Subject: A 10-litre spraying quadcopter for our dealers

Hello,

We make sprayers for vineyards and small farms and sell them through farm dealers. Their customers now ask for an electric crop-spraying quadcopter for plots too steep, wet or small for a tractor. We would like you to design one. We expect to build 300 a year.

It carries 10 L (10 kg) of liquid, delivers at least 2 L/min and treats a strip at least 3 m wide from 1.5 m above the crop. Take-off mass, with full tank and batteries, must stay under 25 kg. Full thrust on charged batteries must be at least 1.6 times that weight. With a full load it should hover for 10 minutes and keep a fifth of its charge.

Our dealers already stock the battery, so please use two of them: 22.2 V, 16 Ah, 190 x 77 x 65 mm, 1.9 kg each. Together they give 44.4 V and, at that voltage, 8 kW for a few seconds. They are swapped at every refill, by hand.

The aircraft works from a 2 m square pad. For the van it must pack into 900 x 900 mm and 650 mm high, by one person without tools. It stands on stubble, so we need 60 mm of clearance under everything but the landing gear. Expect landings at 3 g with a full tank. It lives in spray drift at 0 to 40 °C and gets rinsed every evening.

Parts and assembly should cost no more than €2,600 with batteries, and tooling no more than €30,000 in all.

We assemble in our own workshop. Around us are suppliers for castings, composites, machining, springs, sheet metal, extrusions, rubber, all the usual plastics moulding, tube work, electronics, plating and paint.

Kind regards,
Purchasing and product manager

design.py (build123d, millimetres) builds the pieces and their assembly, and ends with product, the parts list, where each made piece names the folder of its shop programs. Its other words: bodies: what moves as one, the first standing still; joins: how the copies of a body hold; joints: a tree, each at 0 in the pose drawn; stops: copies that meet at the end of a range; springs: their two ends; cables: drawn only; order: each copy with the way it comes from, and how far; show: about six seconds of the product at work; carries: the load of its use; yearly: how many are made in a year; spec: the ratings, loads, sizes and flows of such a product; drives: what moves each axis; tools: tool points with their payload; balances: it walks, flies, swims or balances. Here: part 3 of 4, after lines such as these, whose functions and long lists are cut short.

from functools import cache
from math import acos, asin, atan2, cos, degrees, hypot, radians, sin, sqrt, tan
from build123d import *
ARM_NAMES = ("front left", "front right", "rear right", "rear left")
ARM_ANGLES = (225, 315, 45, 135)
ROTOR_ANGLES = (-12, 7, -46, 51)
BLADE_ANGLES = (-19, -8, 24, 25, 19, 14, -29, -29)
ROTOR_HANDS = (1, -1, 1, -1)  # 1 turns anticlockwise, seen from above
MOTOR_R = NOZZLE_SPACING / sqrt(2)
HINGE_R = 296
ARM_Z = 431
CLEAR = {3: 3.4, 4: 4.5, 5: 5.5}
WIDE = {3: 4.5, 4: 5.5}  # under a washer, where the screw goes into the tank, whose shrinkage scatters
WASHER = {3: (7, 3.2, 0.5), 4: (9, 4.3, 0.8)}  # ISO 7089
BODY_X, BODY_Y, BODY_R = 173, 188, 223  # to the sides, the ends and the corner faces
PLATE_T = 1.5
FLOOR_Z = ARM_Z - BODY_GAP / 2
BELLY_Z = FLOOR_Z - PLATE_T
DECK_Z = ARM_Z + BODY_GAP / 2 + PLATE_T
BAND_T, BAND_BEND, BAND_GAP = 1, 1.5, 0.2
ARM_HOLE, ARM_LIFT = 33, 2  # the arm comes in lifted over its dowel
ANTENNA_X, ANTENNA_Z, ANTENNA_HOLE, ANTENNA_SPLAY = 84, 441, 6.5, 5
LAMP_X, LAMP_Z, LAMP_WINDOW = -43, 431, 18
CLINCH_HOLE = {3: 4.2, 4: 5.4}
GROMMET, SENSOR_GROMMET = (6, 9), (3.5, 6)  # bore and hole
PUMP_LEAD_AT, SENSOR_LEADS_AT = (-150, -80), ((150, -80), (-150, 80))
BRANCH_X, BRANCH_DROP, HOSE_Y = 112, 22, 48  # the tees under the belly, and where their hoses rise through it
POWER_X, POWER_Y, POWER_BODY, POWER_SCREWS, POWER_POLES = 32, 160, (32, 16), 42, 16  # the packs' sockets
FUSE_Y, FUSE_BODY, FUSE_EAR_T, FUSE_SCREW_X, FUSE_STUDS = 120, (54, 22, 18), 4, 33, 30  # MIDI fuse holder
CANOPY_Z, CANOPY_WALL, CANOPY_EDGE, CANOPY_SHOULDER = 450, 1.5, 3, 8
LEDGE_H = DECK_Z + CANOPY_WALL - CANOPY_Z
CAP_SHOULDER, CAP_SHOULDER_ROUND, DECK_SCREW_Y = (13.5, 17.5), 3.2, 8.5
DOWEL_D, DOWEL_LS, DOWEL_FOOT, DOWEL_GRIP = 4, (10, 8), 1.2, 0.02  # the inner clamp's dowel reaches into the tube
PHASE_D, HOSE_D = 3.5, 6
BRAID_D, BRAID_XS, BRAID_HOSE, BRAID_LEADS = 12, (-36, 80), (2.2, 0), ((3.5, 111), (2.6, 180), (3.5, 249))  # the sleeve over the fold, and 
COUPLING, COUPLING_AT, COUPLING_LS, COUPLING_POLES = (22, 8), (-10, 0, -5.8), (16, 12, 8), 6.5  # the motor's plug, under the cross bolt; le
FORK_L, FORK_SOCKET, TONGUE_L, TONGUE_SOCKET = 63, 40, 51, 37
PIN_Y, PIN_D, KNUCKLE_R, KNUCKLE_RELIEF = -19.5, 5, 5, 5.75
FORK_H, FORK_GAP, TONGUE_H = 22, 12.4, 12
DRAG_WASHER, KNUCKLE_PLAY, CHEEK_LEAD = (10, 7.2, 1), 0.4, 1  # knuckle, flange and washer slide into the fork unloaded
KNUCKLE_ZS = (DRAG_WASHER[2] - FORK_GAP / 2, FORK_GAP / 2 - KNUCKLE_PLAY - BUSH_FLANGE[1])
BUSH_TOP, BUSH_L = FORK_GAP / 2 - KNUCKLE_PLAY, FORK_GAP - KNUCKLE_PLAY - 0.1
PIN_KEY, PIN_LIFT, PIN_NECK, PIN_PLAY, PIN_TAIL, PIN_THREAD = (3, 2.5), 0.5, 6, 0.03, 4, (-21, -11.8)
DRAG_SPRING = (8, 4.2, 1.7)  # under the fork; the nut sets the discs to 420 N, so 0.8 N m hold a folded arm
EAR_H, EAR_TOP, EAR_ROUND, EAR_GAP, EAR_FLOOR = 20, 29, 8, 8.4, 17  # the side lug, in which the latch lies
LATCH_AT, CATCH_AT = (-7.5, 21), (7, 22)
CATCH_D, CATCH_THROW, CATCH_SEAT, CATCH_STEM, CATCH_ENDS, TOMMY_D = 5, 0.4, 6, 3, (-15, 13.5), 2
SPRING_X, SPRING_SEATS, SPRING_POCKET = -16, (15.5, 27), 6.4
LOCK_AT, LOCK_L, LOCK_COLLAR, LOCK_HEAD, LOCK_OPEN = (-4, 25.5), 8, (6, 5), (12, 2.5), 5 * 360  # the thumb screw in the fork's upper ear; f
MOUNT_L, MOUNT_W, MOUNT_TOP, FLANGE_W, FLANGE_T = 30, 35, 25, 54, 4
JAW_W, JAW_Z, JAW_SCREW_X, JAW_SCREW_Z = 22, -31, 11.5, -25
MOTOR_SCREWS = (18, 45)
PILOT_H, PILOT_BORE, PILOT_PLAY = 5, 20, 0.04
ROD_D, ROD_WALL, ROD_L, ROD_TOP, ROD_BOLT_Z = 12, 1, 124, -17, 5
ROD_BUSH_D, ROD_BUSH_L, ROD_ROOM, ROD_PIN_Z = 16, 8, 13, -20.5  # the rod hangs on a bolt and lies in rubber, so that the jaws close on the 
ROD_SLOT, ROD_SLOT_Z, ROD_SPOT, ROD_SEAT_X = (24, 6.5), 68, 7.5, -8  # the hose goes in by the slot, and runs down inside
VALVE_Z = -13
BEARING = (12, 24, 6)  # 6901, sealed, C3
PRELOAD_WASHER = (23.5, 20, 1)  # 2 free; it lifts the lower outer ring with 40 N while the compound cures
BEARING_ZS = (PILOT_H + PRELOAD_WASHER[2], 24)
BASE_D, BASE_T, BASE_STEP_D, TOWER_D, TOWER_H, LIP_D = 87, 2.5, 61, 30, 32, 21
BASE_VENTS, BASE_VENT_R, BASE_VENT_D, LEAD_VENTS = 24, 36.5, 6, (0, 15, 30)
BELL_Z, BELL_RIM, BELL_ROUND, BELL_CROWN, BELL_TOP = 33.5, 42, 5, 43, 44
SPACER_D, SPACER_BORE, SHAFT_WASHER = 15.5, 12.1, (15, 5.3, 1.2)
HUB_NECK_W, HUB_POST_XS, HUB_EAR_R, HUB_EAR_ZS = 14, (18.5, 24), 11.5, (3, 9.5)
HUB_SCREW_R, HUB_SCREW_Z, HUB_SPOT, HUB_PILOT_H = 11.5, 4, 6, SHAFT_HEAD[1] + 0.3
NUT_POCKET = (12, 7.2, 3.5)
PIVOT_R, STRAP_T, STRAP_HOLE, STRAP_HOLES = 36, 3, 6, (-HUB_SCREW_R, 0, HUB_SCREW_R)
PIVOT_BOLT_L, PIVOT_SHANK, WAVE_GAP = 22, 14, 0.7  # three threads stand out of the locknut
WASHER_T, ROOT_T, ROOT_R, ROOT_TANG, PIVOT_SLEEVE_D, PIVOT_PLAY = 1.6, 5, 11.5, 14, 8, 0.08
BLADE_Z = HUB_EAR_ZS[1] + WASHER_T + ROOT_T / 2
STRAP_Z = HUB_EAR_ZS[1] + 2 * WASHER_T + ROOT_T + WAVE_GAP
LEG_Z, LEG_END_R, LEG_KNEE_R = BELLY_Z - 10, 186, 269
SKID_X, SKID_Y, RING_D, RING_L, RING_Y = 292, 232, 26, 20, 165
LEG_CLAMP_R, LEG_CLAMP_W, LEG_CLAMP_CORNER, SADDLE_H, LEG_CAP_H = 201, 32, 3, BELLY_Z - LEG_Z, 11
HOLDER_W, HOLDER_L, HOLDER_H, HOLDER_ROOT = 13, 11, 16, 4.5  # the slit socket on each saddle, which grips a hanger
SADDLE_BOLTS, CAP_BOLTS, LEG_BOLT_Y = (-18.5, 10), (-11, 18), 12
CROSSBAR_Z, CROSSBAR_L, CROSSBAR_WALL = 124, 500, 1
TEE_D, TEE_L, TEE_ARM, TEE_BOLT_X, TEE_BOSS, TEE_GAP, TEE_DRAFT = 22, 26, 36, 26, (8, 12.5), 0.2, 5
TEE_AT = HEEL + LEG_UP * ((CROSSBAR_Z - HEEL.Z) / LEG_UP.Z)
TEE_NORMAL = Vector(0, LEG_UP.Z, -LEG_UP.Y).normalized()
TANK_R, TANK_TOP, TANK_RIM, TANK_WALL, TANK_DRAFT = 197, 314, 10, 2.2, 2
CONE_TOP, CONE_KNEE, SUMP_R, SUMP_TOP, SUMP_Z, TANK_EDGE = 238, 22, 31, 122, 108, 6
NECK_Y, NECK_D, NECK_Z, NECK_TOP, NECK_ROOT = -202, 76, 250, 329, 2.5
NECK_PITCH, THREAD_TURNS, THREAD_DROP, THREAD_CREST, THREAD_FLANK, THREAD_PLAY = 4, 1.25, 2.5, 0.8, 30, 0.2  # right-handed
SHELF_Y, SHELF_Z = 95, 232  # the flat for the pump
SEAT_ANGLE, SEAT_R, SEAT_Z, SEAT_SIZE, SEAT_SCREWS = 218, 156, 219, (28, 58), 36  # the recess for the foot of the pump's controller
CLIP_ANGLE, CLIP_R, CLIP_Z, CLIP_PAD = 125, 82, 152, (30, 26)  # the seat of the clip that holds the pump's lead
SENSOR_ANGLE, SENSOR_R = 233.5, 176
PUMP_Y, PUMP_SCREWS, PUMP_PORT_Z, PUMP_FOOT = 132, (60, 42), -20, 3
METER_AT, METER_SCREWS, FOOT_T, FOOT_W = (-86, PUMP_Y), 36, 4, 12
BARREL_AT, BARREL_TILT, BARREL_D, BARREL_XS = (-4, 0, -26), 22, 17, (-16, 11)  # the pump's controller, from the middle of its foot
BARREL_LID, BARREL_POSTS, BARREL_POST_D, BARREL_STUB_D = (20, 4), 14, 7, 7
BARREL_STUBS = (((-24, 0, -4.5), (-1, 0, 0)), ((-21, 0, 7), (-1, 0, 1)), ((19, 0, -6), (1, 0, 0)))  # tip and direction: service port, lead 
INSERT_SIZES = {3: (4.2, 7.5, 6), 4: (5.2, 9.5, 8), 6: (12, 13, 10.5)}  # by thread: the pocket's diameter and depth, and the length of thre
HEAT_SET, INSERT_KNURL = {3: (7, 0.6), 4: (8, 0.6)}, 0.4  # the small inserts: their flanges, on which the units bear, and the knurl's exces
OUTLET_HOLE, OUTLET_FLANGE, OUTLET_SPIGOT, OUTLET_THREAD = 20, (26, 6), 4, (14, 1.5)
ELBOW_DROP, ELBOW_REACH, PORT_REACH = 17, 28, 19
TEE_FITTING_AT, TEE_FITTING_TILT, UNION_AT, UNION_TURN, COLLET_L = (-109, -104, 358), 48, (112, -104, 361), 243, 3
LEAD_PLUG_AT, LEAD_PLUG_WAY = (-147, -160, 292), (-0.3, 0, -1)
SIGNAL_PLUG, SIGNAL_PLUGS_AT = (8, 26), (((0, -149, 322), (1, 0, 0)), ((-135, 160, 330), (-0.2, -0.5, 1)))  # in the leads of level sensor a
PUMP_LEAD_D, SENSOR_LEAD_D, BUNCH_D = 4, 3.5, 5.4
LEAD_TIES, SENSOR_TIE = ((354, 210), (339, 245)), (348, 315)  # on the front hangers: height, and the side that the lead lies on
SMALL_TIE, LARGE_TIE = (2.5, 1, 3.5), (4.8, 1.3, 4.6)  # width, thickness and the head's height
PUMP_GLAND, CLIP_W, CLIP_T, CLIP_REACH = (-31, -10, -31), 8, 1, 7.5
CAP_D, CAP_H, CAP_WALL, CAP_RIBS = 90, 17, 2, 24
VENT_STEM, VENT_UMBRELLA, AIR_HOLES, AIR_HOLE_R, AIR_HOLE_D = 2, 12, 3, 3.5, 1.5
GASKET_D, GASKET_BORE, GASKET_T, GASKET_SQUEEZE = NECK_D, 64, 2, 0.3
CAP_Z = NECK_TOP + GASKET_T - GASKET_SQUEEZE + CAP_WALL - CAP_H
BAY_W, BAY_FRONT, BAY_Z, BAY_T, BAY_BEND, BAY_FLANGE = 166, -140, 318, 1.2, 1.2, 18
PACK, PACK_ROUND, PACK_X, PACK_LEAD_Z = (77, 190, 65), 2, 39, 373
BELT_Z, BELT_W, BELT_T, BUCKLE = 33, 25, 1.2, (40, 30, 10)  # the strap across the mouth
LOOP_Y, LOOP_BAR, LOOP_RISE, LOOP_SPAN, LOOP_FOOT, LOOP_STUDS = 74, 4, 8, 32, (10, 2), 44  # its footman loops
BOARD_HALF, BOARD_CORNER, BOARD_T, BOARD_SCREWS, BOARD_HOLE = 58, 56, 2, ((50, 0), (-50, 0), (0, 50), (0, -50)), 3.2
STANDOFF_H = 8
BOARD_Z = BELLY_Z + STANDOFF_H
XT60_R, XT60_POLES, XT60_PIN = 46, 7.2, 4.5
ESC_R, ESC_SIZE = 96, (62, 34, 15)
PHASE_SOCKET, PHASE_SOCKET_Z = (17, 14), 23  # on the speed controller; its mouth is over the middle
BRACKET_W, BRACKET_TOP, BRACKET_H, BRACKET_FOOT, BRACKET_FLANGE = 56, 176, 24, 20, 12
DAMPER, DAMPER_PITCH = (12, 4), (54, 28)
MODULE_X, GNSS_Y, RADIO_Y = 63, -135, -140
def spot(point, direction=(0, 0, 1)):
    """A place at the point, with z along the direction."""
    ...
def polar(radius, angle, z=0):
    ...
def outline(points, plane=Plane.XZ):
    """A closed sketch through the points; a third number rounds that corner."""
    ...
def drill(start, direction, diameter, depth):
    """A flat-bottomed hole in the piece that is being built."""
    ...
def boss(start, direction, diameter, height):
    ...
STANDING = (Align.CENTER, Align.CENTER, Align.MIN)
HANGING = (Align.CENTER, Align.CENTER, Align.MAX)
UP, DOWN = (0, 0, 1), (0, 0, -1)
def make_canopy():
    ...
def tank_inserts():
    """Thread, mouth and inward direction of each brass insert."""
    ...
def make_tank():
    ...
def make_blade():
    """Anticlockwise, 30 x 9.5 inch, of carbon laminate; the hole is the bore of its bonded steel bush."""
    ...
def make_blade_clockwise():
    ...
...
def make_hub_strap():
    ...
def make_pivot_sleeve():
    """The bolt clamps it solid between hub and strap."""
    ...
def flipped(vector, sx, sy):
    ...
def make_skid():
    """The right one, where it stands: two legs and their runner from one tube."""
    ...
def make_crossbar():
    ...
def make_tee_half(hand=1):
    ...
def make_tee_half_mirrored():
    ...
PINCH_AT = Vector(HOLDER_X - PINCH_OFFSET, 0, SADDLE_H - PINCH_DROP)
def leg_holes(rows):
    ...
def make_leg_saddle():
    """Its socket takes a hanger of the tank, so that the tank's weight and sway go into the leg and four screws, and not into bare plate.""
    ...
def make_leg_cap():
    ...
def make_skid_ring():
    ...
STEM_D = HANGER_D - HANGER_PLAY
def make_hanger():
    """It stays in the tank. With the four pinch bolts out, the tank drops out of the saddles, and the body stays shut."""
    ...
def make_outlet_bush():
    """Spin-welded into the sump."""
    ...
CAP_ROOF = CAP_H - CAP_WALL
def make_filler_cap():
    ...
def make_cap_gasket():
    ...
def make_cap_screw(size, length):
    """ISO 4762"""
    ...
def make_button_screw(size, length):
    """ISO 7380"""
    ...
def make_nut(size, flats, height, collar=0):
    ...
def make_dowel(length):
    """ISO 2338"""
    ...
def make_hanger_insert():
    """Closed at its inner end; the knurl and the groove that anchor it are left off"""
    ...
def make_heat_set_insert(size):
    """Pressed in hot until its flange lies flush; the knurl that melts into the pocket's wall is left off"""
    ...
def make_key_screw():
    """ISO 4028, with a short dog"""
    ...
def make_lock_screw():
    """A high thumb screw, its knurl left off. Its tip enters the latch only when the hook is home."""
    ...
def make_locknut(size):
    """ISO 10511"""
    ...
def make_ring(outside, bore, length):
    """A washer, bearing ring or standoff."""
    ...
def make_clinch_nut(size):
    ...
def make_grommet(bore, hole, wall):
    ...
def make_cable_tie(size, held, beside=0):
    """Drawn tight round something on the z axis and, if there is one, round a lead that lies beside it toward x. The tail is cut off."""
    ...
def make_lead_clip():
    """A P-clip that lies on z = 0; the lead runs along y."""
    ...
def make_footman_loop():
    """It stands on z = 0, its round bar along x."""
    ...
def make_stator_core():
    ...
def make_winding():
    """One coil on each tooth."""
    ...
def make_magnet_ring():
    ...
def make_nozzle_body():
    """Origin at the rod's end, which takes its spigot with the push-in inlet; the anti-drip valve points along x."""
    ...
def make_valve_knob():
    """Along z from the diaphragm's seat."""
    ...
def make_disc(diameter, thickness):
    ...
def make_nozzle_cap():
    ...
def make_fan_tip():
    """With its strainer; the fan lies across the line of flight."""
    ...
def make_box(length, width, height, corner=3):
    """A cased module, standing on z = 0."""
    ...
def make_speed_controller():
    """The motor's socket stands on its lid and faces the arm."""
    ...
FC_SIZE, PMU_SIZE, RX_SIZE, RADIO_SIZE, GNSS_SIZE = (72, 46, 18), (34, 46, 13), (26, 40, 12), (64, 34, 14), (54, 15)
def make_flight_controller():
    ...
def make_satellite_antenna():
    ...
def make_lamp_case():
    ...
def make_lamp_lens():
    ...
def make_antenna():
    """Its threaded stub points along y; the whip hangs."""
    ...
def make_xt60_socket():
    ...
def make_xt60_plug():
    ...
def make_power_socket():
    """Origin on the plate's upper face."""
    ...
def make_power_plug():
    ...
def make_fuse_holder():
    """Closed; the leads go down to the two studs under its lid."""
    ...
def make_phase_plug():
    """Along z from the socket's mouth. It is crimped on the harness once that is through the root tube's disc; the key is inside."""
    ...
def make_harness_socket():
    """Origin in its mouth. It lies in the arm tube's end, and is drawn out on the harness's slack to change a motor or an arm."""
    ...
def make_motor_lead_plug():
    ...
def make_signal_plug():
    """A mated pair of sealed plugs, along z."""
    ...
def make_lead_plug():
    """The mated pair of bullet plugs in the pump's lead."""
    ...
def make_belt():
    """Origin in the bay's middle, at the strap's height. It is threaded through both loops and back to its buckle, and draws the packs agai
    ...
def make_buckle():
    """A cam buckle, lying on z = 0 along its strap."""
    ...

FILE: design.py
def make_battery():
    with BuildPart() as pack:
        Box(*PACK, align=STANDING)
        fillet(pack.edges(), PACK_ROUND)
    return pack.part


PUMP_PORT_X, METER_PORT_X, PUMP_DEPTH = 42, 26, 42


def make_pump():
    """Hangs from the origin. Its lead leaves by a gland in the fixed body, above the bell and away from it."""
    with BuildPart() as pump:
        with BuildSketch():
            RectangleRounded(PUMP_SCREWS[0] + 12, PUMP_SCREWS[1] + 12, 6)
            with GridLocations(*PUMP_SCREWS, 2, 2):
                Circle(WIDE[4] / 2, mode=Mode.SUBTRACT)
        extrude(amount=-PUMP_FOOT)
        with BuildSketch():
            RectangleRounded(46, 50, 8)
        extrude(amount=-36)
        Cylinder(20, PUMP_DEPTH, align=HANGING)
        boss((-PUMP_PORT_X, 0, PUMP_PORT_Z), (1, 0, 0), 14, 2 * PUMP_PORT_X)
        boss(PUMP_GLAND, (1, 0, 0), 2 * PUMP_LEAD_D, 10)
        drill((-PUMP_PORT_X, 0, PUMP_PORT_Z), (1, 0, 0), 8, 14)
        drill((PUMP_PORT_X, 0, PUMP_PORT_Z), (-1, 0, 0), 10, 14)
        drill((0, 0, -PUMP_DEPTH), UP, 5.05, 16)
    return pump.part


def make_pump_rotor():
    with BuildPart() as rotor:
        with Locations((0, 0, -PUMP_DEPTH - 0.5)):
            Cylinder(22, 20, align=HANGING)
            fillet(rotor.edges().sort_by(Axis.Z)[0], 3)
            Cylinder(2.5, 16.5, align=STANDING)
        with Locations((0, 0, -PUMP_DEPTH - 20.5)):
            with PolarLocations(12, 5):
                Cylinder(3.5, 3, align=STANDING, mode=Mode.SUBTRACT)
    return rotor.part


def foot_plan(screws, angle):
    with BuildSketch() as plan:
        SlotCenterToCenter(screws, FOOT_W, rotation=angle)
        with PolarLocations(screws / 2, 2, angle):
            Circle(WIDE[3] / 2, mode=Mode.SUBTRACT)
    return plan.sketch


def make_flow_meter():
    with BuildPart() as meter:
        extrude(foot_plan(METER_SCREWS, 90), -FOOT_T)
        Cylinder(14, 30, align=HANGING)
        boss((-METER_PORT_X, 0, PUMP_PORT_Z), (1, 0, 0), 13, 2 * METER_PORT_X)
        drill((-METER_PORT_X, 0, PUMP_PORT_Z), (1, 0, 0), 8, 2 * METER_PORT_X)
    return meter.part


BARREL = Pos(BARREL_AT) * Rot(0, BARREL_TILT, 0)


def make_pump_controller():
    """A potted barrel with a lid and three stubs. It hangs from the origin on two posts, and follows the slope of the tank."""
    (back, front), (lid_d, lid_t), stub = BARREL_XS, BARREL_LID, BARREL_STUB_D / 2
    with BuildPart() as case:
        extrude(foot_plan(SEAT_SCREWS, SEAT_ANGLE + 90), -FOOT_T)
        with PolarLocations(BARREL_POSTS / 2, 2, SEAT_ANGLE + 90):
            Cylinder(BARREL_POST_D / 2, -BARREL_AT[2], align=HANGING)
        with Locations(BARREL * Location(Plane.YZ)):
            add(Solid.revolve(outline([(0, back), (BARREL_D / 2, back, 3), (BARREL_D / 2, front), (lid_d / 2, front), (lid_d / 2, front + lid_t, 1), (0, front + lid_t)]), 360, Axis.Z))
        with Locations([BARREL * spot(*where) for where in BARREL_STUBS]):
            add(Solid.revolve(outline([(0, 0), (stub, 0, 1), (stub, -3), (stub - 0.7, -3), (stub - 0.7, -12), (0, -12)]), 360, Axis.Z))
    return case.part


def make_level_sensor():
    """Hangs over the rim by its tab, and tells through the wall when the tank is full."""
    with BuildPart() as sensor:
        with BuildSketch():
            with Locations((14, 0)):
                SlotOverall(38, 8)
            Circle(CLEAR[3] / 2, mode=Mode.SUBTRACT)
        extrude(amount=1.5)
        with Locations((30, 0, 0)):
            add(Solid.revolve(outline([(0, 0), (3, 0), (4.5, -6), (4.5, -17), (8, -25), (9, -40, 2), (0, -40)]), 360, Axis.Z))
    return sensor.part


def push_fitting(ports, body, hose):
    """Push-in ports that meet at the origin."""
    with BuildPart() as fitting:
        Sphere(body / 2)
        for way, reach in ports:
            boss((0, 0, 0), way, body - 1 - 0.1 * ports.index((way, reach)), reach)
        for way, reach in ports:
            drill(Vector(way) * -3, way, hose - 2 - 0.1 * ports.index((way, reach)), reach)
            drill(Vector(way) * reach, -Vector(way), hose, 10)
    return fitting.part


def make_tee_fitting():
    return push_fitting([((1, 0, 0), PORT_REACH), ((-1, 0, 0), PORT_REACH), (UP, PORT_REACH)], 16, 8)


def make_union():
    return push_fitting([((1, 0, 0), PORT_REACH), ((-1, 0, 0), PORT_REACH)], 16, 8)


def make_branch_tee():
    """Origin where the ports meet; the inlet points along x, and a solid foot rises to the belly."""
    with BuildPart() as fitting:
        boss((0, -PORT_REACH, 0), (0, 1, 0), 13, 2 * PORT_REACH)
        boss((-7, 0, 0), (1, 0, 0), 15, PORT_REACH + 7)
        boss((0, 0, 0), UP, 11, BRANCH_DROP)
        drill((0, -PORT_REACH, 0), (0, 1, 0), HOSE_D, 2 * PORT_REACH)
        drill((0, 0, 0), (1, 0, 0), 5, PORT_REACH)
        drill((PORT_REACH, 0, 0), (-1, 0, 0), 8, 10)
        drill((0, 0, BRANCH_DROP), DOWN, 4, 10)
    return fitting.part


def make_outlet_elbow():
    """Origin under the bush."""
    with BuildPart() as elbow:
        revolve(outline([(0, 9), (OUTLET_THREAD[0] / 2, 9), (OUTLET_THREAD[0] / 2, 0), (11.5, 0), (11.5, -6), (10.5, -7), (10.5, -ELBOW_DROP - 11, 4), (0, -ELBOW_DROP - 11)]))
        boss((0, 0, -ELBOW_DROP), (1, 0, 0), 19, ELBOW_REACH)
        drill((0, 0, 9), DOWN, 9, ELBOW_DROP + 14)
        drill((0, 0, -ELBOW_DROP), (1, 0, 0), 8, ELBOW_REACH)
        drill((ELBOW_REACH, 0, -ELBOW_DROP), (-1, 0, 0), 10, 14)
    return elbow.part


def make_strainer():
    with BuildPart() as strainer:
        revolve(outline([(3.7, 4), (4.5, 4), (4.5, 9), (5.8, 9), (5.8, 36), (0, 36), (0, 35), (4.8, 35), (4.8, 10), (3.7, 10)]))
        with Locations((0, 0, 22)):
            with PolarLocations(5.3, 8):
                Box(2, 2, 22, mode=Mode.SUBTRACT)
    return strainer.part

def make_vent_valve():
    """An umbrella under the cap's air holes, held by the bulb on its stem: it lets air in as the tank empties, and no liquid out."""
    stem, rim = VENT_STEM / 2, VENT_UMBRELLA / 2
    with BuildPart() as valve:
        revolve(outline([(0, -1.5), (2, -1.5), (rim, -0.5), (rim, 0), (stem, 0), (stem, CAP_WALL), (stem + 0.4, CAP_WALL), (stem - 0.3, CAP_WALL + 1), (0, CAP_WALL + 1)]))
    return valve.part


# Where the copies go

ARMS = [Rot(0, 0, angle) * Pos(0, 0, ARM_Z) for angle in ARM_ANGLES]
HINGES = [arm * Pos(HINGE_R, 0, 0) for arm in ARMS]
MOUNTS = [arm * Pos(MOTOR_R, 0, 0) for arm in ARMS]
CONTROLLERS = [Rot(0, 0, angle) * Pos(ESC_R, 0, FLOOR_Z) for angle in ARM_ANGLES]
OUTWARD = Location(Plane.YZ)  # z along the arm, y upward
PHASE_PLUGS = [controller * Pos(0, 0, PHASE_SOCKET_Z) * OUTWARD for controller in CONTROLLERS]
COUPLINGS = [mount * Pos(COUPLING_AT) * OUTWARD for mount in MOUNTS]
MOTORS = [mount * Pos(0, 0, MOUNT_TOP) for mount in MOUNTS]
ROTORS = [motor * Rot(0, 0, turn - angle) for motor, turn, angle in zip(MOTORS, ROTOR_ANGLES, ARM_ANGLES)]
HUBS = [rotor * Pos(0, 0, BELL_TOP) for rotor in ROTORS]
PIVOTS = [hub * Rot(0, 0, turn) * Pos(PIVOT_R, 0, 0) for hub in HUBS for turn in (0, 180)]
BLADES = [pivot * Pos(0, 0, BLADE_Z) * Rot(0, 0, angle) for pivot, angle in zip(PIVOTS, BLADE_ANGLES)]
NOZZLES = [Pos(mount.position) * Pos(0, 0, ROD_TOP - ROD_L) * Rot(0, 0, 180 * (mount.position.X > 0)) for mount in MOUNTS]
VALVES = [nozzle * spot((24, 0, VALVE_Z), (1, 0, 0)) for nozzle in NOZZLES]
LEG_CLAMPS = [Rot(0, 0, angle) * Pos(LEG_CLAMP_R, 0, LEG_Z) for angle in ARM_ANGLES]
CORNERS = ((-1, -1), (1, -1), (1, 1), (-1, 1))
PINCH_BOLTS = [clamp * spot(PINCH_AT, (0, sx * sy, 0)) for clamp, (sx, sy) in zip(LEG_CLAMPS, CORNERS)]  # their heads face fore and aft
TEES = [[Location(Plane(flipped(TEE_AT, sx, sy), x_dir=(-sx, 0, 0), z_dir=flipped(TEE_NORMAL, 1, sy) * (hand * sx * sy))) for sx, sy in CORNERS] for hand in (1, -1)]
TEE_BOLTS = [spot(flipped(TEE_AT - Vector(x, 0, 0), sx, sy), flipped(TEE_NORMAL, 1, sy)) for sx, sy in CORNERS for x in (0, TEE_BOLT_X)]
SOCKETS = [Pos(side * POWER_X, POWER_Y, FLOOR_Z) for side in (1, -1)]
XT60S = [Rot(0, 0, angle) * Pos(XT60_R, 0, BOARD_Z + BOARD_T) for angle in ARM_ANGLES]
INSERTS = {size: [spot(mouth, -Vector(way)) for thread, mouth, way in tank_inserts() if thread == size] for size in INSERT_SIZES}
PUMP, METER = Pos(0, PUMP_Y, SHELF_Z), Pos(*METER_AT, SHELF_Z)
PUMP_CONTROLLER = Pos(polar(SEAT_R, SEAT_ANGLE, SEAT_Z))
LEAD_IN_STUB, LEAD_OUT_STUB = (PUMP_CONTROLLER * BARREL * spot(*where) for where in BARREL_STUBS[1:])
SENSOR = Rot(0, 0, SENSOR_ANGLE) * Pos(SENSOR_R, 0, TANK_TOP)
ELBOW = Pos(0, 0, SUMP_Z - OUTLET_FLANGE[1])
TEE_FITTING = Pos(TEE_FITTING_AT) * Rot(0, -TEE_FITTING_TILT, 0) * Rot(0, 0, 90)
UNION = Pos(UNION_AT) * Rot(0, 0, UNION_TURN)
BRANCH_TEES = [Rot(0, 0, turn) * Pos(BRANCH_X, 0, BELLY_Z - BRANCH_DROP) for turn in (0, 180)]
LEAD_PLUG = Location(Plane(LEAD_PLUG_AT, x_dir=Vector(0, 1, 0).cross(Vector(LEAD_PLUG_WAY)), z_dir=LEAD_PLUG_WAY))
SIGNAL_PLUGS = [spot(*where) for where in SIGNAL_PLUGS_AT]
LEAD_CLIP = Pos(polar(CLIP_R, CLIP_ANGLE, CLIP_Z)) * Rot(0, 180, 0)
HANGER_TIES = [Pos(hanger) * Pos(0, 0, z) * Rot(0, 0, turn) for hanger, (z, turn) in (*[(HANGERS[0], tie) for tie in LEAD_TIES], (HANGERS[1], SENSOR_TIE))]
LOOPS = [Location(Plane((side * BAY_W / 2, LOOP_Y, BAY_Z + BELT_Z), x_dir=UP, z_dir=(side, 0, 0))) for side in (1, -1)]
GUIDE_XS = (FORK_SOCKET - FORK_L, TONGUE_L - TONGUE_SOCKET)
TIE_XS = (GUIDE_XS[0] - LARGE_TIE[0] / 2 - 1, BRAID_XS[1] - 8)  # the inner tie bears on the fork's guide, and takes the pull off the plug; the outer one takes the shock cord
CAP = Pos(0, NECK_Y, CAP_Z)
SHELF = Pos(0, 0, DECK_Z + BRACKET_H)
LAMP = Location(Plane((LAMP_X, BAND_T - BODY_Y, LAMP_Z), x_dir=(1, 0, 0), z_dir=(0, -1, 0)))
OVER = Rot(180, 0, 0)
LEFT, RIGHT = (0, 1, 0), (0, -1, 0)  # looking out along an arm


def each(frames, *inner):
    return [frame * place for frame in frames for place in inner]


def at_height(points, z, direction=UP):
    return [spot(Vector(point) + Vector(0, 0, z), direction) for point in points]


def corners_of(pitch):
    return [(sx * pitch[0] / 2, sy * pitch[1] / 2) for sx, sy in CORNERS]


PLACES = {
    "Lower plate": [Pos(0, 0, BELLY_Z)],
    "Upper plate": [Pos(0, 0, DECK_Z - PLATE_T)],
    "Front band": [Pos(0, 0, ARM_Z)],
    "Rear band": [Pos(0, 0, ARM_Z) * Rot(0, 0, 180)],
    "Canopy": [Pos(0, 0, CANOPY_Z)],
    "Canopy seal": [Pos(0, 0, CANOPY_Z)],
    "Canopy screw": at_height(CANOPY_SCREWS, CANOPY_Z + LEDGE_H),
    "Deck nut": at_height(CANOPY_SCREWS + BRACKET_SCREWS, DECK_Z - PLATE_T, DOWN),
    "Clamp nut": at_height(CLAMP_BOLTS, BELLY_Z, DOWN),
    "Clamp bolt": at_height(CLAMP_BOLTS, ARM_Z + CAP_SHOULDER[1]),
    "Deck screw": at_height(DECK_SCREWS, DECK_Z),
    "Body post": at_height(POSTS, FLOOR_Z),
    "Post screw": at_height(POSTS, BELLY_Z, DOWN) + at_height(POSTS, DECK_Z),
    "Arm clamp": each(CLAMPS, Pos(0, 0, ARM_Z) * OVER),
    "Arm clamp cap": each(CLAMPS, Pos(0, 0, ARM_Z)),
    "Arm dowel": each(CLAMPS[::2], Pos(0, 0, FLOOR_Z - DOWEL_FOOT)),
    "Clamp dowel": each(CLAMPS[1::2], Pos(0, 0, FLOOR_Z - DOWEL_FOOT)),
    "Grommet": at_height(GROMMETS, BELLY_Z),
    "Sensor grommet": at_height(SENSOR_LEADS_AT, BELLY_Z),
    "Root tube": each(ARMS, Pos(ROOT_TUBE_R, 0, 0)),
    "Tube grommet": each(ARMS, Pos(ROOT_TUBE_R, 0, 0) * OUTWARD),
    "Collar": each(ARMS, Pos(BODY_R, 0, 0)),
    "Hinge fork": HINGES,
    "Fork screw": each(HINGES, spot(pinch_screw(-1, FORK_L), LEFT)),
    "Fork key screw": each(HINGES, spot(key_screw(-1, FORK_L, FORK_SOCKET), DOWN)),
    "Hinge tongue": HINGES,
    "Tongue screw": each(HINGES, spot(pinch_screw(1, TONGUE_L), LEFT)),
    "Tongue key screw": each(HINGES, spot(key_screw(1, TONGUE_L, TONGUE_SOCKET), DOWN)),
    "Hinge bush": each(HINGES, Pos(0, PIN_Y, BUSH_TOP - BUSH_L)),
    "Drag washer": each(HINGES, spot((0, PIN_Y, KNUCKLE_ZS[0]), DOWN)),
    "Hinge pin": each(HINGES, Pos(0, PIN_Y, 0)),
    "Drag spring": each(HINGES, spot((0, PIN_Y, -FORK_H / 2), DOWN)),
    "Hinge nut": each(HINGES, spot((0, PIN_Y, -FORK_H / 2 - DRAG_SPRING[2]), DOWN)),
    "Cable guide": each(HINGES, spot((GUIDE_XS[0], 0, 0), (1, 0, 0)), spot((GUIDE_XS[1], 0, 0), (-1, 0, 0))),
    "Harness tie": each(HINGES, *[Pos(x, 0, 0) * OUTWARD for x in TIE_XS]),
    "Latch": HINGES,
    "Latch pin": each(HINGES, spot((*LATCH_AT, -EAR_H / 2))),
    "Lock screw": each(HINGES, spot((*LOCK_AT, EAR_H / 2))),
    "Catch pin": each(HINGES, Pos(*CATCH_AT)),
    "Catch nut": each(HINGES, spot((*CATCH_AT, -EAR_H / 2), DOWN)),
    "Latch spring": each(HINGES, spot((SPRING_X, SPRING_SEATS[0], 0), LEFT)),
    "Arm tube": each(HINGES, Pos(TONGUE_L - TONGUE_SOCKET, 0, 0)),
    "Phase plug": PHASE_PLUGS,
    "Harness socket": COUPLINGS,
    "Motor lead plug": COUPLINGS,
    "Motor mount": MOUNTS,
    "Jaw screw": each(MOUNTS, *[spot((side * JAW_SCREW_X, JAW_W / 2, JAW_SCREW_Z), LEFT) for side in (1, -1)]),
    "Cross bolt": each(MOUNTS, spot((0, MOUNT_W / 2, 0), LEFT)),
    "Cross nut": each(MOUNTS, spot((0, -MOUNT_W / 2, 0), RIGHT)),
    "Motor screw": each(MOTORS, *at_height(corners_of(MOTOR_SCREWS), -FLANGE_T, DOWN)),
    "Motor base": MOTORS,
    "Lead grommet": each(MOTORS, *[Pos(polar(BASE_VENT_R, vent)) for vent in LEAD_VENTS]),
    "Stator core": MOTORS,
    "Stator winding": MOTORS,
    "Bearing outer ring": each(MOTORS, *[Pos(0, 0, z) for z in BEARING_ZS]),
    "Bearing inner ring": each(MOTORS, *[Pos(0, 0, z) for z in BEARING_ZS]),
    "Bearing spacer": each(ROTORS, Pos(0, 0, BEARING_ZS[0] + BEARING[2])),
    "Preload washer": each(MOTORS, Pos(0, 0, PILOT_H)),
    "Motor bell": ROTORS,
    "Motor yoke": ROTORS,
    "Magnet ring": ROTORS,
    "Motor shaft": ROTORS,
    "Shaft washer": each(ROTORS, spot((0, 0, BEARING_ZS[0]), DOWN)),
    "Shaft screw": each(ROTORS, spot((0, 0, BEARING_ZS[0] - SHAFT_WASHER[2]), DOWN)),
    "Hub": HUBS,
    "Hub screw": each(HUBS, *at_height(HUB_SCREWS, HUB_SCREW_Z)),
    "Hub strap": each(HUBS, Pos(0, 0, STRAP_Z)),
    "Pivot sleeve": each(PIVOTS, Pos(0, 0, HUB_EAR_ZS[1])),
    "Friction washer": each(PIVOTS, Pos(0, 0, HUB_EAR_ZS[1]), Pos(0, 0, BLADE_Z + ROOT_T / 2)),
    "Pivot spring": each(PIVOTS, Pos(0, 0, STRAP_Z - WAVE_GAP)),
    "Pivot bolt": each(PIVOTS, Pos(0, 0, STRAP_Z + STRAP_T)),
    "Pivot nut": each(PIVOTS, Pos(0, 0, HUB_EAR_ZS[0] + NUT_POCKET[2]) * OVER),
    "Blade anticlockwise": BLADES[0:2] + BLADES[4:6],
    "Blade clockwise": BLADES[2:4] + BLADES[6:8],
    "Drop rod": NOZZLES,
    "Rod bush": each(MOUNTS, Pos(0, 0, JAW_Z) * Rot(0, -90, 0)),
    "Rod bolt": each(MOUNTS, spot((0, JAW_W / 2, ROD_PIN_Z), LEFT)),
    "Rod nut": each(MOUNTS, spot((0, -JAW_W / 2, ROD_PIN_Z), RIGHT)),
    "Rod screw": each(NOZZLES, spot((ROD_SEAT_X, 0, ROD_BOLT_Z), (-1, 0, 0))),
    "Nozzle body": NOZZLES,
    "Valve knob": VALVES,
    "Valve diaphragm": VALVES,
    "Valve spring": each(VALVES, Pos(0, 0, 1)),
    "Nozzle cap": NOZZLES,
    "Fan tip": NOZZLES,
    "Skid": [Pos(), Rot(0, 0, 180)],
    "Skid ring": [spot((sx * SKID_X, sy * RING_Y, RING_D / 2), (0, 1, 0)) for sx in (1, -1) for sy in (1, -1)],
    "Leg saddle": LEG_CLAMPS,
    "Leg cap": each(LEG_CLAMPS, OVER),
    "Saddle screw": at_height(LEG_SCREWS, FLOOR_Z),
    "Leg screw": each(LEG_CLAMPS, *at_height(leg_holes(CAP_BOLTS), -LEG_CAP_H, DOWN)),
    "Crossbar": [Location(Plane((-CROSSBAR_L / 2, side * TEE_AT.Y, CROSSBAR_Z), x_dir=(1, 0, 0), z_dir=flipped(TEE_NORMAL, 1, side))) for side in (-1, 1)],
    "Tee half": TEES[0],
    "Tee half mirrored": TEES[1],
    "Tee bolt": each(TEE_BOLTS, Pos(0, 0, TEE_BOSS[1])),
    "Tee nut": each(TEE_BOLTS, OVER * Pos(0, 0, TEE_BOSS[1])),
    "Tank": [Pos()],
    "Insert M6": INSERTS[6],
    "Insert M4": INSERTS[4],
    "Insert M3": INSERTS[3],
    "Hanger": at_height(HANGERS, TANK_TOP),
    "Hanger bolt": each(PINCH_BOLTS, Pos(0, 0, HOLDER_W / 2)),
    "Hanger nut": each(PINCH_BOLTS, OVER * Pos(0, 0, HOLDER_W / 2)),
    "Filler cap": [CAP],
    "Cap gasket": [CAP * Pos(0, 0, CAP_ROOF - GASKET_T)],
    "Vent valve": [CAP * Pos(0, 0, CAP_ROOF)],
    "Outlet bush": [Pos(0, 0, SUMP_Z)],
    "Outlet elbow": [ELBOW],
    "Strainer": [ELBOW],
    "Elbow collet": [ELBOW * spot((ELBOW_REACH, 0, -ELBOW_DROP), (1, 0, 0))],
    "Pump": [PUMP],
    "Pump rotor": [PUMP],
    "Pump washer": each(INSERTS[4], Pos(0, 0, PUMP_FOOT)),
    "Pump screw": each(INSERTS[4], Pos(0, 0, PUMP_FOOT + WASHER[4][2])),
    "Flow meter": [METER],
    "Meter washer": each(INSERTS[3][:2], Pos(0, 0, FOOT_T)),
    "Meter screw": each(INSERTS[3][:2], Pos(0, 0, FOOT_T + WASHER[3][2])),
    "Pump controller": [PUMP_CONTROLLER],
    "Controller washer": each(INSERTS[3][2:4], Pos(0, 0, FOOT_T)),
    "Controller screw": each(INSERTS[3][2:4], Pos(0, 0, FOOT_T + WASHER[3][2])),
    "Level sensor": [SENSOR],
    "Sensor screw": each(INSERTS[3][4:5], Pos(0, 0, 1.5)),
    "Lead clip": [LEAD_CLIP],
    "Clip screw": each(INSERTS[3][5:], Pos(0, 0, 2 * CLIP_T)),
    "Lead plug": [LEAD_PLUG],
    "Signal plug": SIGNAL_PLUGS,
    "Lead tie": HANGER_TIES[:2],
    "Sensor tie": HANGER_TIES[2:],
    "Hose tee": [TEE_FITTING],
    "Tee collet": [TEE_FITTING * spot(Vector(way) * PORT_REACH, way) for way in ((1, 0, 0), (-1, 0, 0), UP)],
    "Hose union": [UNION],
    "Union collet": [UNION * spot((side * PORT_REACH, 0, 0), (side, 0, 0)) for side in (1, -1)],
    "Branch tee": BRANCH_TEES,
    "Branch screw": at_height(BRANCHES, FLOOR_Z),
    "Battery bay": [Pos(0, 0, BAY_Z)],
    "Bay nut": at_height(BAY_SCREWS, BELLY_Z - BAY_T, DOWN),
    "Bay screw": at_height(BAY_SCREWS, FLOOR_Z),
    "Battery": [Pos(side * PACK_X, 0, BAY_Z + BAY_T) for side in (1, -1)],
    "Pack pad": [Pos(side * PACK_X, 0, BELLY_Z) * Rot(0, 0, 90) for side in (1, -1)],
    "Battery strap": [Pos(0, 0, BAY_Z + BELT_Z)],
    "Footman loop": LOOPS,
    "Loop stud": each(LOOPS, *[Pos(side * LOOP_STUDS / 2, 0, -BAY_T) for side in (1, -1)]),
    "Loop nut": each(LOOPS, *[Pos(side * LOOP_STUDS / 2, 0, LOOP_FOOT[1]) for side in (1, -1)]),
    "Strap buckle": [Pos(0, PACK[1] / 2 + 2 * BELT_T, BAY_Z + BELT_Z) * Rot(-90, 0, 0)],
    "Battery socket": SOCKETS,
    "Socket screw": at_height(SOCKET_SCREWS, BELLY_Z, DOWN),
    "Battery plug": SOCKETS,
    "Main fuse": [Pos(0, FUSE_Y, FLOOR_Z)],
    "Fuse screw": at_height(FUSE_SCREWS, FLOOR_Z + FUSE_EAR_T),
    "Fuse nut": at_height(FUSE_SCREWS, BELLY_Z, DOWN),
    "Standoff": at_height(BOARD_SCREWS, BELLY_Z),
    "Distribution board": [Pos(0, 0, BOARD_Z)],
    "Board screw": at_height(BOARD_SCREWS, BOARD_Z + BOARD_T),
    "Motor socket": XT60S,
    "Motor plug": XT60S,
    "Speed controller": CONTROLLERS,
    "Bracket": [Pos(0, 0, DECK_Z)],
    "Bracket screw": at_height(BRACKET_SCREWS, DECK_Z + BAY_T),
    "Damper": each([SHELF], *at_height(corners_of(DAMPER_PITCH), 0)),
    "Flight controller": [SHELF * Pos(0, 0, DAMPER[1])],
    "Power module": [SHELF * Pos(MODULE_X, 0, 0)],
    "Receiver": [SHELF * Pos(-MODULE_X, 0, 0)],
    "Satellite antenna": [Pos(0, GNSS_Y, DECK_Z)],
    "Data radio": [Pos(0, RADIO_Y, FLOOR_Z)],
    "Lamp case": [LAMP],
    "Lamp lens": [LAMP],
    "Antenna": [Pos(side * ANTENNA_X, -BODY_Y, ANTENNA_Z) * Rot(0, -side * ANTENNA_SPLAY, 0) for side in (1, -1)],
    "Antenna nut": [spot((side * ANTENNA_X, BAND_T - BODY_Y, ANTENNA_Z), (0, 1, 0)) for side in (1, -1)],
}


def placed(shape, name):
    return [place * shape for place in PLACES[name]]


if __name__ == "__main__":
    assembly = Compound(children=[
        *placed(make_lower_plate(), "Lower plate"),  # Lower plate
        *placed(make_upper_plate(), "Upper plate"),  # Upper plate
        *placed(make_front_band(), "Front band"),  # Front band
        *placed(make_rear_band(), "Rear band"),  # Rear band
        *placed(make_canopy(), "Canopy"),  # Canopy
        *placed(make_canopy_seal(), "Canopy seal"),  # Canopy seal
        *placed(make_button_screw(3, 6), "Canopy screw"),  # Canopy screw
        *placed(make_clinch_nut(3), "Deck nut"),  # Deck nut
        *placed(make_clinch_nut(4), "Clamp nut"),  # Clamp nut
        *placed(make_cap_screw(4, 45), "Clamp bolt"),  # Clamp bolt
        *placed(make_button_screw(4, 8), "Deck screw"),  # Deck screw
        *placed(make_body_post(), "Body post"),  # Body post
        *placed(make_button_screw(3, 6), "Post screw"),  # Post screw
        *placed(make_arm_clamp(), "Arm clamp"),  # Arm clamp
        *placed(make_arm_clamp_cap(), "Arm clamp cap"),  # Arm clamp cap
        *placed(make_dowel(DOWEL_LS[0]), "Arm dowel"),  # Arm dowel
        *placed(make_dowel(DOWEL_LS[1]), "Clamp dowel"),  # Clamp dowel
        *placed(make_grommet(*GROMMET, PLATE_T), "Grommet"),  # Grommet
        *placed(make_grommet(*SENSOR_GROMMET, PLATE_T), "Sensor grommet"),  # Sensor grommet
        *placed(make_root_tube(), "Root tube"),  # Root tube
        *placed(make_tube_grommet(), "Tube grommet"),  # Tube grommet
        *placed(make_collar(), "Collar"),  # Collar
        *placed(make_hinge_fork(), "Hinge fork"),  # Hinge fork
        *placed(make_cap_screw(4, 10), "Fork screw"),  # Fork screw
        *placed(make_key_screw(), "Fork key screw"),  # Fork key screw
        *placed(make_hinge_tongue(), "Hinge tongue"),  # Hinge tongue
        *placed(make_cap_screw(4, 10), "Tongue screw"),  # Tongue screw
        *placed(make_key_screw(), "Tongue key screw"),  # Tongue key screw
        *placed(make_hinge_bush(), "Hinge bush"),  # Hinge bush
        *placed(make_ring(*DRAG_WASHER), "Drag washer"),  # Drag washer
        *placed(make_hinge_pin(), "Hinge pin"),  # Hinge pin
        *placed(make_ring(*DRAG_SPRING), "Drag spring"),  # Drag spring
        *placed(make_locknut(PIN_TAIL), "Hinge nut"),  # Hinge nut
        *placed(make_cable_guide(), "Cable guide"),  # Cable guide
        *placed(make_cable_tie(LARGE_TIE, BRAID_D), "Harness tie"),  # Harness tie
        *placed(make_latch(), "Latch"),  # Latch
        *placed(make_dowel(EAR_H), "Latch pin"),  # Latch pin
        *placed(make_lock_screw(), "Lock screw"),  # Lock screw
        *placed(make_catch_pin(), "Catch pin"),  # Catch pin
        *placed(make_locknut(CATCH_STEM), "Catch nut"),  # Catch nut
        *placed(make_latch_spring(), "Latch spring"),  # Latch spring
        *placed(make_arm_tube(), "Arm tube"),  # Arm tube
        *placed(make_phase_plug(), "Phase plug"),  # Phase plug
        *placed(make_harness_socket(), "Harness socket"),  # Harness socket
        *placed(make_motor_lead_plug(), "Motor lead plug"),  # Motor lead plug
        *placed(make_motor_mount(), "Motor mount"),  # Motor mount
        *placed(make_cap_screw(3, 20), "Jaw screw"),  # Jaw screw
        *placed(make_cap_screw(3, 40), "Cross bolt"),  # Cross bolt
        *placed(make_locknut(3), "Cross nut"),  # Cross nut
        *placed(make_cap_screw(4, 10), "Motor screw"),  # Motor screw
        *placed(make_motor_base(), "Motor base"),  # Motor base
        *placed(make_grommet(PHASE_D, BASE_VENT_D, BASE_T), "Lead grommet"),  # Lead grommet
        *placed(make_stator_core(), "Stator core"),  # Stator core
        *placed(make_winding(), "Stator winding"),  # Stator winding
        *placed(make_ring(BEARING[1], 16.2, BEARING[2]), "Bearing outer ring"),  # Bearing outer ring
        *placed(make_ring(15.8, BEARING[0], BEARING[2]), "Bearing inner ring"),  # Bearing inner ring
        *placed(make_bearing_spacer(), "Bearing spacer"),  # Bearing spacer
        *placed(make_ring(*PRELOAD_WASHER), "Preload washer"),  # Preload washer
        *placed(make_motor_bell(), "Motor bell"),  # Motor bell
        *placed(make_motor_yoke(), "Motor yoke"),  # Motor yoke
        *placed(make_magnet_ring(), "Magnet ring"),  # Magnet ring
        *placed(make_motor_shaft(), "Motor shaft"),  # Motor shaft
        *placed(make_ring(*SHAFT_WASHER), "Shaft washer"),  # Shaft washer
        *placed(make_button_screw(5, 10), "Shaft screw"),  # Shaft screw
        *placed(make_hub(), "Hub"),  # Hub
        *placed(make_cap_screw(3, 10), "Hub screw"),  # Hub screw
        *placed(make_hub_strap(), "Hub strap"),  # Hub strap
        *placed(make_pivot_sleeve(), "Pivot sleeve"),  # Pivot sleeve
        *placed(make_ring(16, 8.4, WASHER_T), "Friction washer"),  # Friction washer
        *placed(make_ring(16, 8.4, 0.5), "Pivot spring"),  # Pivot spring
        *placed(make_button_screw(4, PIVOT_BOLT_L), "Pivot bolt"),  # Pivot bolt
        *placed(make_locknut(4), "Pivot nut"),  # Pivot nut
        *placed(make_blade(), "Blade anticlockwise"),  # Blade anticlockwise
        *placed(make_blade_clockwise(), "Blade clockwise"),  # Blade clockwise
        *placed(make_drop_rod(), "Drop rod"),  # Drop rod
        *placed(make_rod_bush(), "Rod bush"),  # Rod bush
        *placed(make_cap_screw(3, 30), "Rod bolt"),  # Rod bolt
        *placed(make_locknut(3), "Rod nut"),  # Rod nut
        *placed(make_cap_screw(4, 6), "Rod screw"),  # Rod screw
        *placed(make_nozzle_body(), "Nozzle body"),  # Nozzle body
        *placed(make_valve_knob(), "Valve knob"),  # Valve knob
        *placed(make_disc(25, 1), "Valve diaphragm"),  # Valve diaphragm
        *placed(make_ring(8, 6.6, 13), "Valve spring"),  # Valve spring
        *placed(make_nozzle_cap(), "Nozzle cap"),  # Nozzle cap
        *placed(make_fan_tip(), "Fan tip"),  # Fan tip
        *placed(make_skid(), "Skid"),  # Skid
        *placed(make_skid_ring(), "Skid ring"),  # Skid ring
        *placed(make_leg_saddle(), "Leg saddle"),  # Leg saddle
        *placed(make_leg_cap(), "Leg cap"),  # Leg cap
        *placed(make_button_screw(4, 10), "Saddle screw"),  # Saddle screw
        *placed(make_cap_screw(4, 20), "Leg screw"),  # Leg screw
        *placed(make_crossbar(), "Crossbar"),  # Crossbar
        *placed(make_tee_half(), "Tee half"),  # Tee half
        *placed(make_tee_half_mirrored(), "Tee half mirrored"),  # Tee half mirrored
        *placed(make_button_screw(3, 30), "Tee bolt"),  # Tee bolt
        *placed(make_locknut(3), "Tee nut"),  # Tee nut
        *placed(make_tank(), "Tank"),  # Tank
        *placed(make_hanger_insert(), "Insert M6"),  # Insert M6
        *placed(make_heat_set_insert(4), "Insert M4"),  # Insert M4
        *placed(make_heat_set_insert(3), "Insert M3"),  # Insert M3
        *placed(make_hanger(), "Hanger"),  # Hanger
        *placed(make_cap_screw(4, 20), "Hanger bolt"),  # Hanger bolt
        *placed(make_locknut(4), "Hanger nut"),  # Hanger nut
        *placed(make_filler_cap(), "Filler cap"),  # Filler cap
        *placed(make_cap_gasket(), "Cap gasket"),  # Cap gasket
        *placed(make_vent_valve(), "Vent valve"),  # Vent valve
        *placed(make_outlet_bush(), "Outlet bush"),  # Outlet bush
        *placed(make_outlet_elbow(), "Outlet elbow"),  # Outlet elbow
        *placed(make_strainer(), "Strainer"),  # Strainer
        *placed(make_ring(18, 10, COLLET_L), "Elbow collet"),  # Elbow collet
        *placed(make_pump(), "Pump"),  # Pump

        *placed(make_pump_rotor(), "Pump rotor"),  # Pump rotor
        *placed(make_ring(*WASHER[4]), "Pump washer"),  # Pump washer
        *placed(make_cap_screw(4, 10), "Pump screw"),  # Pump screw
        *placed(make_flow_meter(), "Flow meter"),  # Flow meter
        *placed(make_ring(*WASHER[3]), "Meter washer"),  # Meter washer
        *placed(make_cap_screw(3, 10), "Meter screw"),  # Meter screw
        *placed(make_pump_controller(), "Pump controller"),  # Pump controller
        *placed(make_ring(*WASHER[3]), "Controller washer"),  # Controller washer
        *placed(make_cap_screw(3, 10), "Controller screw"),  # Controller screw
        *placed(make_level_sensor(), "Level sensor"),  # Level sensor
        *placed(make_button_screw(3, 6), "Sensor screw"),  # Sensor screw
        *placed(make_lead_clip(), "Lead clip"),  # Lead clip
        *placed(make_button_screw(3, 6), "Clip screw"),  # Clip screw
        *placed(make_lead_plug(), "Lead plug"),  # Lead plug
        *placed(make_signal_plug(), "Signal plug"),  # Signal plug
        *placed(make_cable_tie(SMALL_TIE, STEM_D, BUNCH_D), "Lead tie"),  # Lead tie
        *placed(make_cable_tie(SMALL_TIE, STEM_D, SENSOR_LEAD_D), "Sensor tie"),  # Sensor tie
        *placed(make_tee_fitting(), "Hose tee"),  # Hose tee
        *placed(make_ring(14, 8, COLLET_L), "Tee collet"),  # Tee collet
        *placed(make_union(), "Hose union"),  # Hose union
        *placed(make_ring(14, 8, COLLET_L), "Union collet"),  # Union collet
        *placed(make_branch_tee(), "Branch tee"),  # Branch tee
        *placed(make_button_screw(4, 10), "Branch screw"),  # Branch screw
        *placed(make_battery_bay(), "Battery bay"),  # Battery bay
        *placed(make_clinch_nut(4), "Bay nut"),  # Bay nut
        *placed(make_button_screw(4, 6), "Bay screw"),  # Bay screw
        *placed(make_battery(), "Battery"),  # Battery
        *placed(make_pack_pad(), "Pack pad"),  # Pack pad
        *placed(make_belt(), "Battery strap"),  # Battery strap
        *placed(make_footman_loop(), "Footman loop"),  # Footman loop
        *placed(make_disc(3, 10), "Loop stud"),  # Loop stud
        *placed(make_locknut(3), "Loop nut"),  # Loop nut
        *placed(make_buckle(), "Strap buckle"),  # Strap buckle
        *placed(make_power_socket(), "Battery socket"),  # Battery socket
        *placed(make_button_screw(3, 6), "Socket screw"),  # Socket screw
        *placed(make_power_plug(), "Battery plug"),  # Battery plug
        *placed(make_fuse_holder(), "Main fuse"),  # Main fuse
        *placed(make_button_screw(4, 8), "Fuse screw"),  # Fuse screw
        *placed(make_clinch_nut(4), "Fuse nut"),  # Fuse nut
        *placed(make_ring(CLINCH_HOLE[3], 3, STANDOFF_H), "Standoff"),  # Standoff
        *placed(make_board(), "Distribution board"),  # Distribution board
        *placed(make_button_screw(3, 6), "Board screw"),  # Board screw
        *placed(make_xt60_socket(), "Motor socket"),  # Motor socket
        *placed(make_xt60_plug(), "Motor plug"),  # Motor plug
        *placed(make_speed_controller(), "Speed controller"),  # Speed controller
        *placed(make_bracket(), "Bracket"),  # Bracket
        *placed(make_button_screw(3, 6), "Bracket screw"),  # Bracket screw
        *placed(make_disc(*DAMPER), "Damper"),  # Damper
        *placed(make_flight_controller(), "Flight controller"),  # Flight controller
        *placed(make_box(*PMU_SIZE), "Power module"),  # Power module
        *placed(make_box(*RX_SIZE), "Receiver"),  # Receiver
        *placed(make_satellite_antenna(), "Satellite antenna"),  # Satellite antenna
        *placed(make_box(*RADIO_SIZE), "Data radio"),  # Data radio
        *placed(make_lamp_case(), "Lamp case"),  # Lamp case
        *placed(make_lamp_lens(), "Lamp lens"),  # Lamp lens
        *placed(make_antenna(), "Antenna"),  # Antenna
        *placed(make_nut(6, 10, 3.2), "Antenna nut"),  # Antenna nut
    ])


def xyz(vector):
    return [round(value, 4) for value in Vector(vector)]


def point(frame, *local):
    return xyz((frame * Pos(*local)).position)


def heading(frame, local):
    return xyz((frame * Pos(Vector(local).normalized())).position - frame.position)


def every(name):
    return [f"{name}-{n + 1}" for n in range(len(PLACES[name]))]


def share(name, k, parts=4):
    """The copies that belong to arm k."""
    count = len(PLACES[name]) // parts
    return every(name)[k * count : (k + 1) * count]


def one(name, k=0):
    return f"{name}-{k + 1}"


def blade(k, j):
    return one("Blade anticlockwise" if ROTOR_HANDS[k] > 0 else "Blade clockwise", k // 2 * 2 + j)


def place_of(copy):
    name, _, number = copy.rpartition("-")
    return PLACES[name][int(number) - 1]


def put(copies, way=None, travel=40):
    """A step of the assembly; without a way, the copies come in along their own z."""
    copies = [copies] if isinstance(copies, str) else copies
    return {"put": copies, "from": xyz(way) if way is not None else heading(place_of(copies[0]), UP), "travel": travel}


def first(*copies):
    return {"put": list(copies)}


def group(name, steps, way, travel):
    return [{"group": name, "steps": steps}, put("@" + name, way, travel)]


def arm_steps(k):
    name, out, left = ARM_NAMES[k], Vector(heading(ARMS[k], (1, 0, 0))), Vector(heading(ARMS[k], LEFT))
    inboard = Vector(heading(NOZZLES[k], (1, 0, 0)))
    mine = lambda piece: share(piece, k)
    bearings = list(zip(mine("Bearing outer ring"), mine("Bearing inner ring")))
    rotor = [first(*mine("Motor yoke")), put(mine("Magnet ring"), UP), put(mine("Motor bell"), UP), put(mine("Motor shaft"), UP, 50)]
    motor = [
        first(*mine("Motor base")), put(mine("Lead grommet"), DOWN, 15), put(mine("Stator core") + mine("Stator winding"), UP),
        put(list(bearings[1]), DOWN), put(mine("Bearing spacer"), DOWN), put(list(bearings[0]), DOWN),
        *group(f"{name} bell", rotor, UP, 50), put(mine("Shaft washer")), put(mine("Shaft screw"))]
    valve = [first(*mine("Valve knob")), put(mine("Valve spring"), -inboard), put(mine("Valve diaphragm"), -inboard)]
    nozzle = [
        first(*mine("Nozzle body")), put(mine("Drop rod"), UP), put(mine("Rod screw")), put(mine("Rod bush"), UP, 20),
        *group(f"{name} valve", valve, inboard, 30), put(mine("Fan tip"), DOWN), put(mine("Nozzle cap"), DOWN)]
    tongue = [first(*mine("Hinge tongue")), put(mine("Hinge bush")), put(mine("Drag washer")), put(mine("Catch pin")), put(mine("Catch nut"))]
    coupling = [first(*mine("Harness socket")), put(mine("Motor lead plug"), out, 15)]
    return [
        first(*mine("Hinge fork")), *group(f"{name} tongue", tongue, out, 30),
        put(mine("Hinge pin"), travel=50), put(mine("Drag spring")), put(mine("Hinge nut")),
        *[put(copy, out * way, 50) for piece in ("Cable guide", "Harness tie") for copy, way in zip(mine(piece), (-1, 1))],
        put(mine("Root tube"), -out, 50), put(mine("Fork key screw")), put(mine("Fork screw")), put(mine("Collar"), -out, 110), put(mine("Tube grommet"), -out, 15),
        put(mine("Latch spring")), put(mine("Latch"), left, 25), put(mine("Latch pin")), put(mine("Lock screw")),
        put(mine("Arm tube"), out, 70), put(mine("Tongue key screw")), put(mine("Tongue screw")), put(mine("Motor mount"), out), put(mine("Preload washer")),
        *group(f"{name} motor", motor, UP, 20), put(mine("Motor screw"), travel=60), *group(f"{name} coupling", coupling, out, 50), *group(f"{name} nozzle", nozzle, DOWN, 25),
        put(mine("Cross bolt"), travel=50), put(mine("Rod bolt")), put(mine("Jaw screw")), put(mine("Cross nut")), put(mine("Rod nut"))]


def root_steps(k):
    """An arm is laid on its dowel, bolted down and plugged in before the next one comes."""
    name, out = ARM_NAMES[k], Vector(heading(ARMS[k], (1, 0, 0)))
    seats = zip(("inner", "outer"), share("Arm clamp", k), (one("Arm dowel", k), one("Clamp dowel", k)))
    return [
        *[step for which, clamp, dowel in seats for step in group(f"{name} {which} clamp", [first(clamp), put(dowel, DOWN, 15)], UP, 50)],
        {"group": f"{name} arm", "steps": arm_steps(k)}, {"put": [f"@{name} arm"], "path": [[0, 0, ARM_LIFT], xyz(out * 110)]},
        put(share("Arm clamp cap", k)), put(share("Clamp bolt", k), travel=60), {"put": [one("Phase plug", k)], "path": [xyz(out * 10), [0, 0, 40]]}]


def propeller_steps(k):
    washers = share("Friction washer", k)
    return [
        first(one("Hub", k)), put(share("Pivot sleeve", k)), put(washers[::2]), put([blade(k, 0), blade(k, 1)], UP), put(washers[1::2]),
        put(share("Pivot spring", k)), put(one("Hub strap", k)), put(share("Pivot nut", k)), put(share("Pivot bolt", k))]


def tee_steps(c):
    halves = [one("Tee half", c), one("Tee half mirrored", c)]
    return [put(halves[0]), put(halves[1]), put(share("Tee bolt", c)), put(share("Tee nut", c))]


MOULDED_IN = every("Insert M6")  # they carry the full tank, and are too large to be heat-set in its wall
PRESSED_IN = [insert for size in HEAT_SET for insert in every(f"Insert M{size}")]
ORDER = [
    first("Lower plate-1"), put(every("Clamp nut") + every("Fuse nut")), put(every("Standoff"), DOWN), put(every("Grommet") + every("Sensor grommet"), UP),
    put(every("Body post")), put(share("Post screw", 0, 2)), put("Main fuse-1"), put(every("Fuse screw")),
    put(every("Branch tee"), DOWN), put(every("Branch screw")), put(every("Battery socket")), put(every("Socket screw")), put(every("Pack pad"), DOWN),
    *group("bay", [first("Battery bay-1"), put(every("Bay nut"), travel=15), *[step for n, side in enumerate((1, -1)) for step in (
        put(share("Loop stud", n, 2), (-side, 0, 0), 15), put(one("Footman loop", n)), put(share("Loop nut", n, 2)))]], DOWN, 30), put(every("Bay screw")),
    put(every("Leg saddle"), DOWN), put(every("Saddle screw")),
    *[step for n in range(2) for step in group(
        f"skid {n + 1}", [first(one("Skid", n)), *[{"put": [ring], "along": one("Skid", n)} for ring in share("Skid ring", n, 2)]], DOWN, 40)],
    put(every("Leg cap"), DOWN), put(every("Leg screw")),
    put(every("Speed controller")),
    *group("board", [first("Distribution board-1"), put(every("Motor socket"))], UP, 40), put(every("Board screw")), put(every("Motor plug")), put("Data radio-1"),
    *group("front band", [
        first("Front band-1"), put(["Lamp case-1", "Lamp lens-1"], (0, 1, 0)), put(every("Antenna"), (0, -1, 0)), put(every("Antenna nut"))], UP, 200),
    put("Rear band-1", UP, 60), *[step for k in range(4) for step in root_steps(k)],
    *group("deck", [first("Upper plate-1"), put(every("Deck nut"))], UP, 40), put(every("Deck screw")), put(share("Post screw", 1, 2)), put("Canopy seal-1", UP, 15),
    put("Bracket-1"), put(every("Bracket screw")), put(every("Damper")), put(["Flight controller-1", "Power module-1", "Receiver-1", "Satellite antenna-1"]),
    *group("hose tee", [first("Hose tee-1"), *[put(collet) for collet in every("Tee collet")]], (0, 1, 0), 330)[:1], {"put": ["@hose tee"], "path": [[0, 45, 0], [-150, 0, 0]]},
    *group("hose union", [first("Hose union-1"), *[put(collet) for collet in every("Union collet")]], (0, 1, 0), 330)[:1], {"put": ["@hose union"], "path": [[0, 45, 0], [150, 0, 0]]},
    put("Canopy-1", UP, 100), put(every("Canopy screw")),
    *group("tank", [
        first("Tank-1"), *[put(insert) for insert in MOULDED_IN + PRESSED_IN], put("Outlet bush-1", DOWN),
        *group("outlet", [first("Outlet elbow-1"), put("Strainer-1"), put("Elbow collet-1")], DOWN, 50),
        put(["Pump-1", "Pump rotor-1"], DOWN, 90), put(every("Pump washer"), travel=80), put(every("Pump screw"), travel=80),
        put("Flow meter-1", DOWN, 80), put(every("Meter washer")), put(every("Meter screw")), put("Pump controller-1", DOWN), put(every("Controller washer")), put(every("Controller screw")),
        put("Lead clip-1"), put("Clip screw-1"), put("Level sensor-1", UP, 50), put("Sensor screw-1"),
        put(every("Hanger"))], DOWN, 320),
    *[put(copy) for pair in zip(every("Hanger bolt"), every("Hanger nut")) for copy in pair],
    put("Crossbar-1", (0, -1, 0), 60), put("Crossbar-2", (0, 1, 0), 60), *[step for c in range(4) for step in tee_steps(c)],
    put("Lead plug-1", (0, -1, 0), 120), put("Signal plug-1", (1, 0, 0), 260), put("Signal plug-2", (0, 1, 0), 120), {"put": every("Lead tie") + every("Sensor tie"), "in_place": "tied"},
    *[step for k in range(4) for step in (*group(f"{ARM_NAMES[k]} propeller", propeller_steps(k), UP, 40), put(share("Hub screw", k)))],
    put(every("Battery"), (0, 1, 0), 320), {"put": ["Battery strap-1"], "in_place": "threaded"}, put("Strap buckle-1"), put(every("Battery plug"), DOWN, 20),
    {"group": "cap", "steps": [first("Filler cap-1"), put("Vent valve-1", DOWN), put("Cap gasket-1", DOWN)]},
    {"put": ["@cap"], "path": [[0, 0, 3 * NECK_PITCH], [0, 0, 8], [0, -100, 0]], "lead": NECK_PITCH, "at": [0, NECK_Y, NECK_TOP]},
]

# Every screw that has no locknut goes in with medium threadlocker, but for the lock screws, which are turned by hand.
JOINS = [
    *[[nut, "Lower plate-1", "press"] for nut in every("Clamp nut") + every("Fuse nut") + every("Standoff")],
    *[[nut, "Upper plate-1", "press"] for nut in every("Deck nut")],
    *[[nut, "Battery bay-1", "press"] for nut in every("Bay nut") + every("Loop stud")],
    *[[grommet, "Lower plate-1", "snap"] for grommet in every("Grommet") + every("Sensor grommet")],
    *[["Tank-1", insert, "overmould"] for insert in MOULDED_IN],
    *[[insert, "Tank-1", "press"] for insert in PRESSED_IN],
    *[["Canopy seal-1", band, "glue"] for band in ("Front band-1", "Rear band-1")],
    *[[pad, "Lower plate-1", "glue"] for pad in every("Pack pad")],
    *[[damper, face, "glue"] for damper in every("Damper") for face in ("Bracket-1", "Flight controller-1")],
    ["Outlet bush-1", "Tank-1", "weld"],  # a spin weld
    ["Cap gasket-1", "Filler cap-1", "press"], ["Vent valve-1", "Filler cap-1", "snap"],
    *[[module, "Lower plate-1", "glue"] for module in every("Speed controller")],  # heat-conducting tape, so that the plate cools them
    *[[module, seat, "glue"] for module, seat in (
        ("Power module-1", "Bracket-1"), ("Receiver-1", "Bracket-1"), ("Data radio-1", "Lower plate-1"),
        ("Satellite antenna-1", "Upper plate-1"), ("Lamp case-1", "Front band-1"))],  # foam tape
    *[[plug, socket, "press"] for kind in ("Battery", "Motor") for plug, socket in zip(every(f"{kind} plug"), every(f"{kind} socket"))],  # held by their sprung contacts
    *[[socket, "Distribution board-1", "solder"] for socket in every("Motor socket")],
    *[["Battery strap-1", held, "tie"] for held in every("Footman loop") + every("Battery")],  # drawn tight by its cam buckle
    *[[tie, "Hanger-1", "tie"] for tie in every("Lead tie")], ["Sensor tie-1", "Hanger-2", "tie"],
    *[[ring, one("Skid", n), "press"] for n in range(2) for ring in share("Skid ring", n, 2)],
]
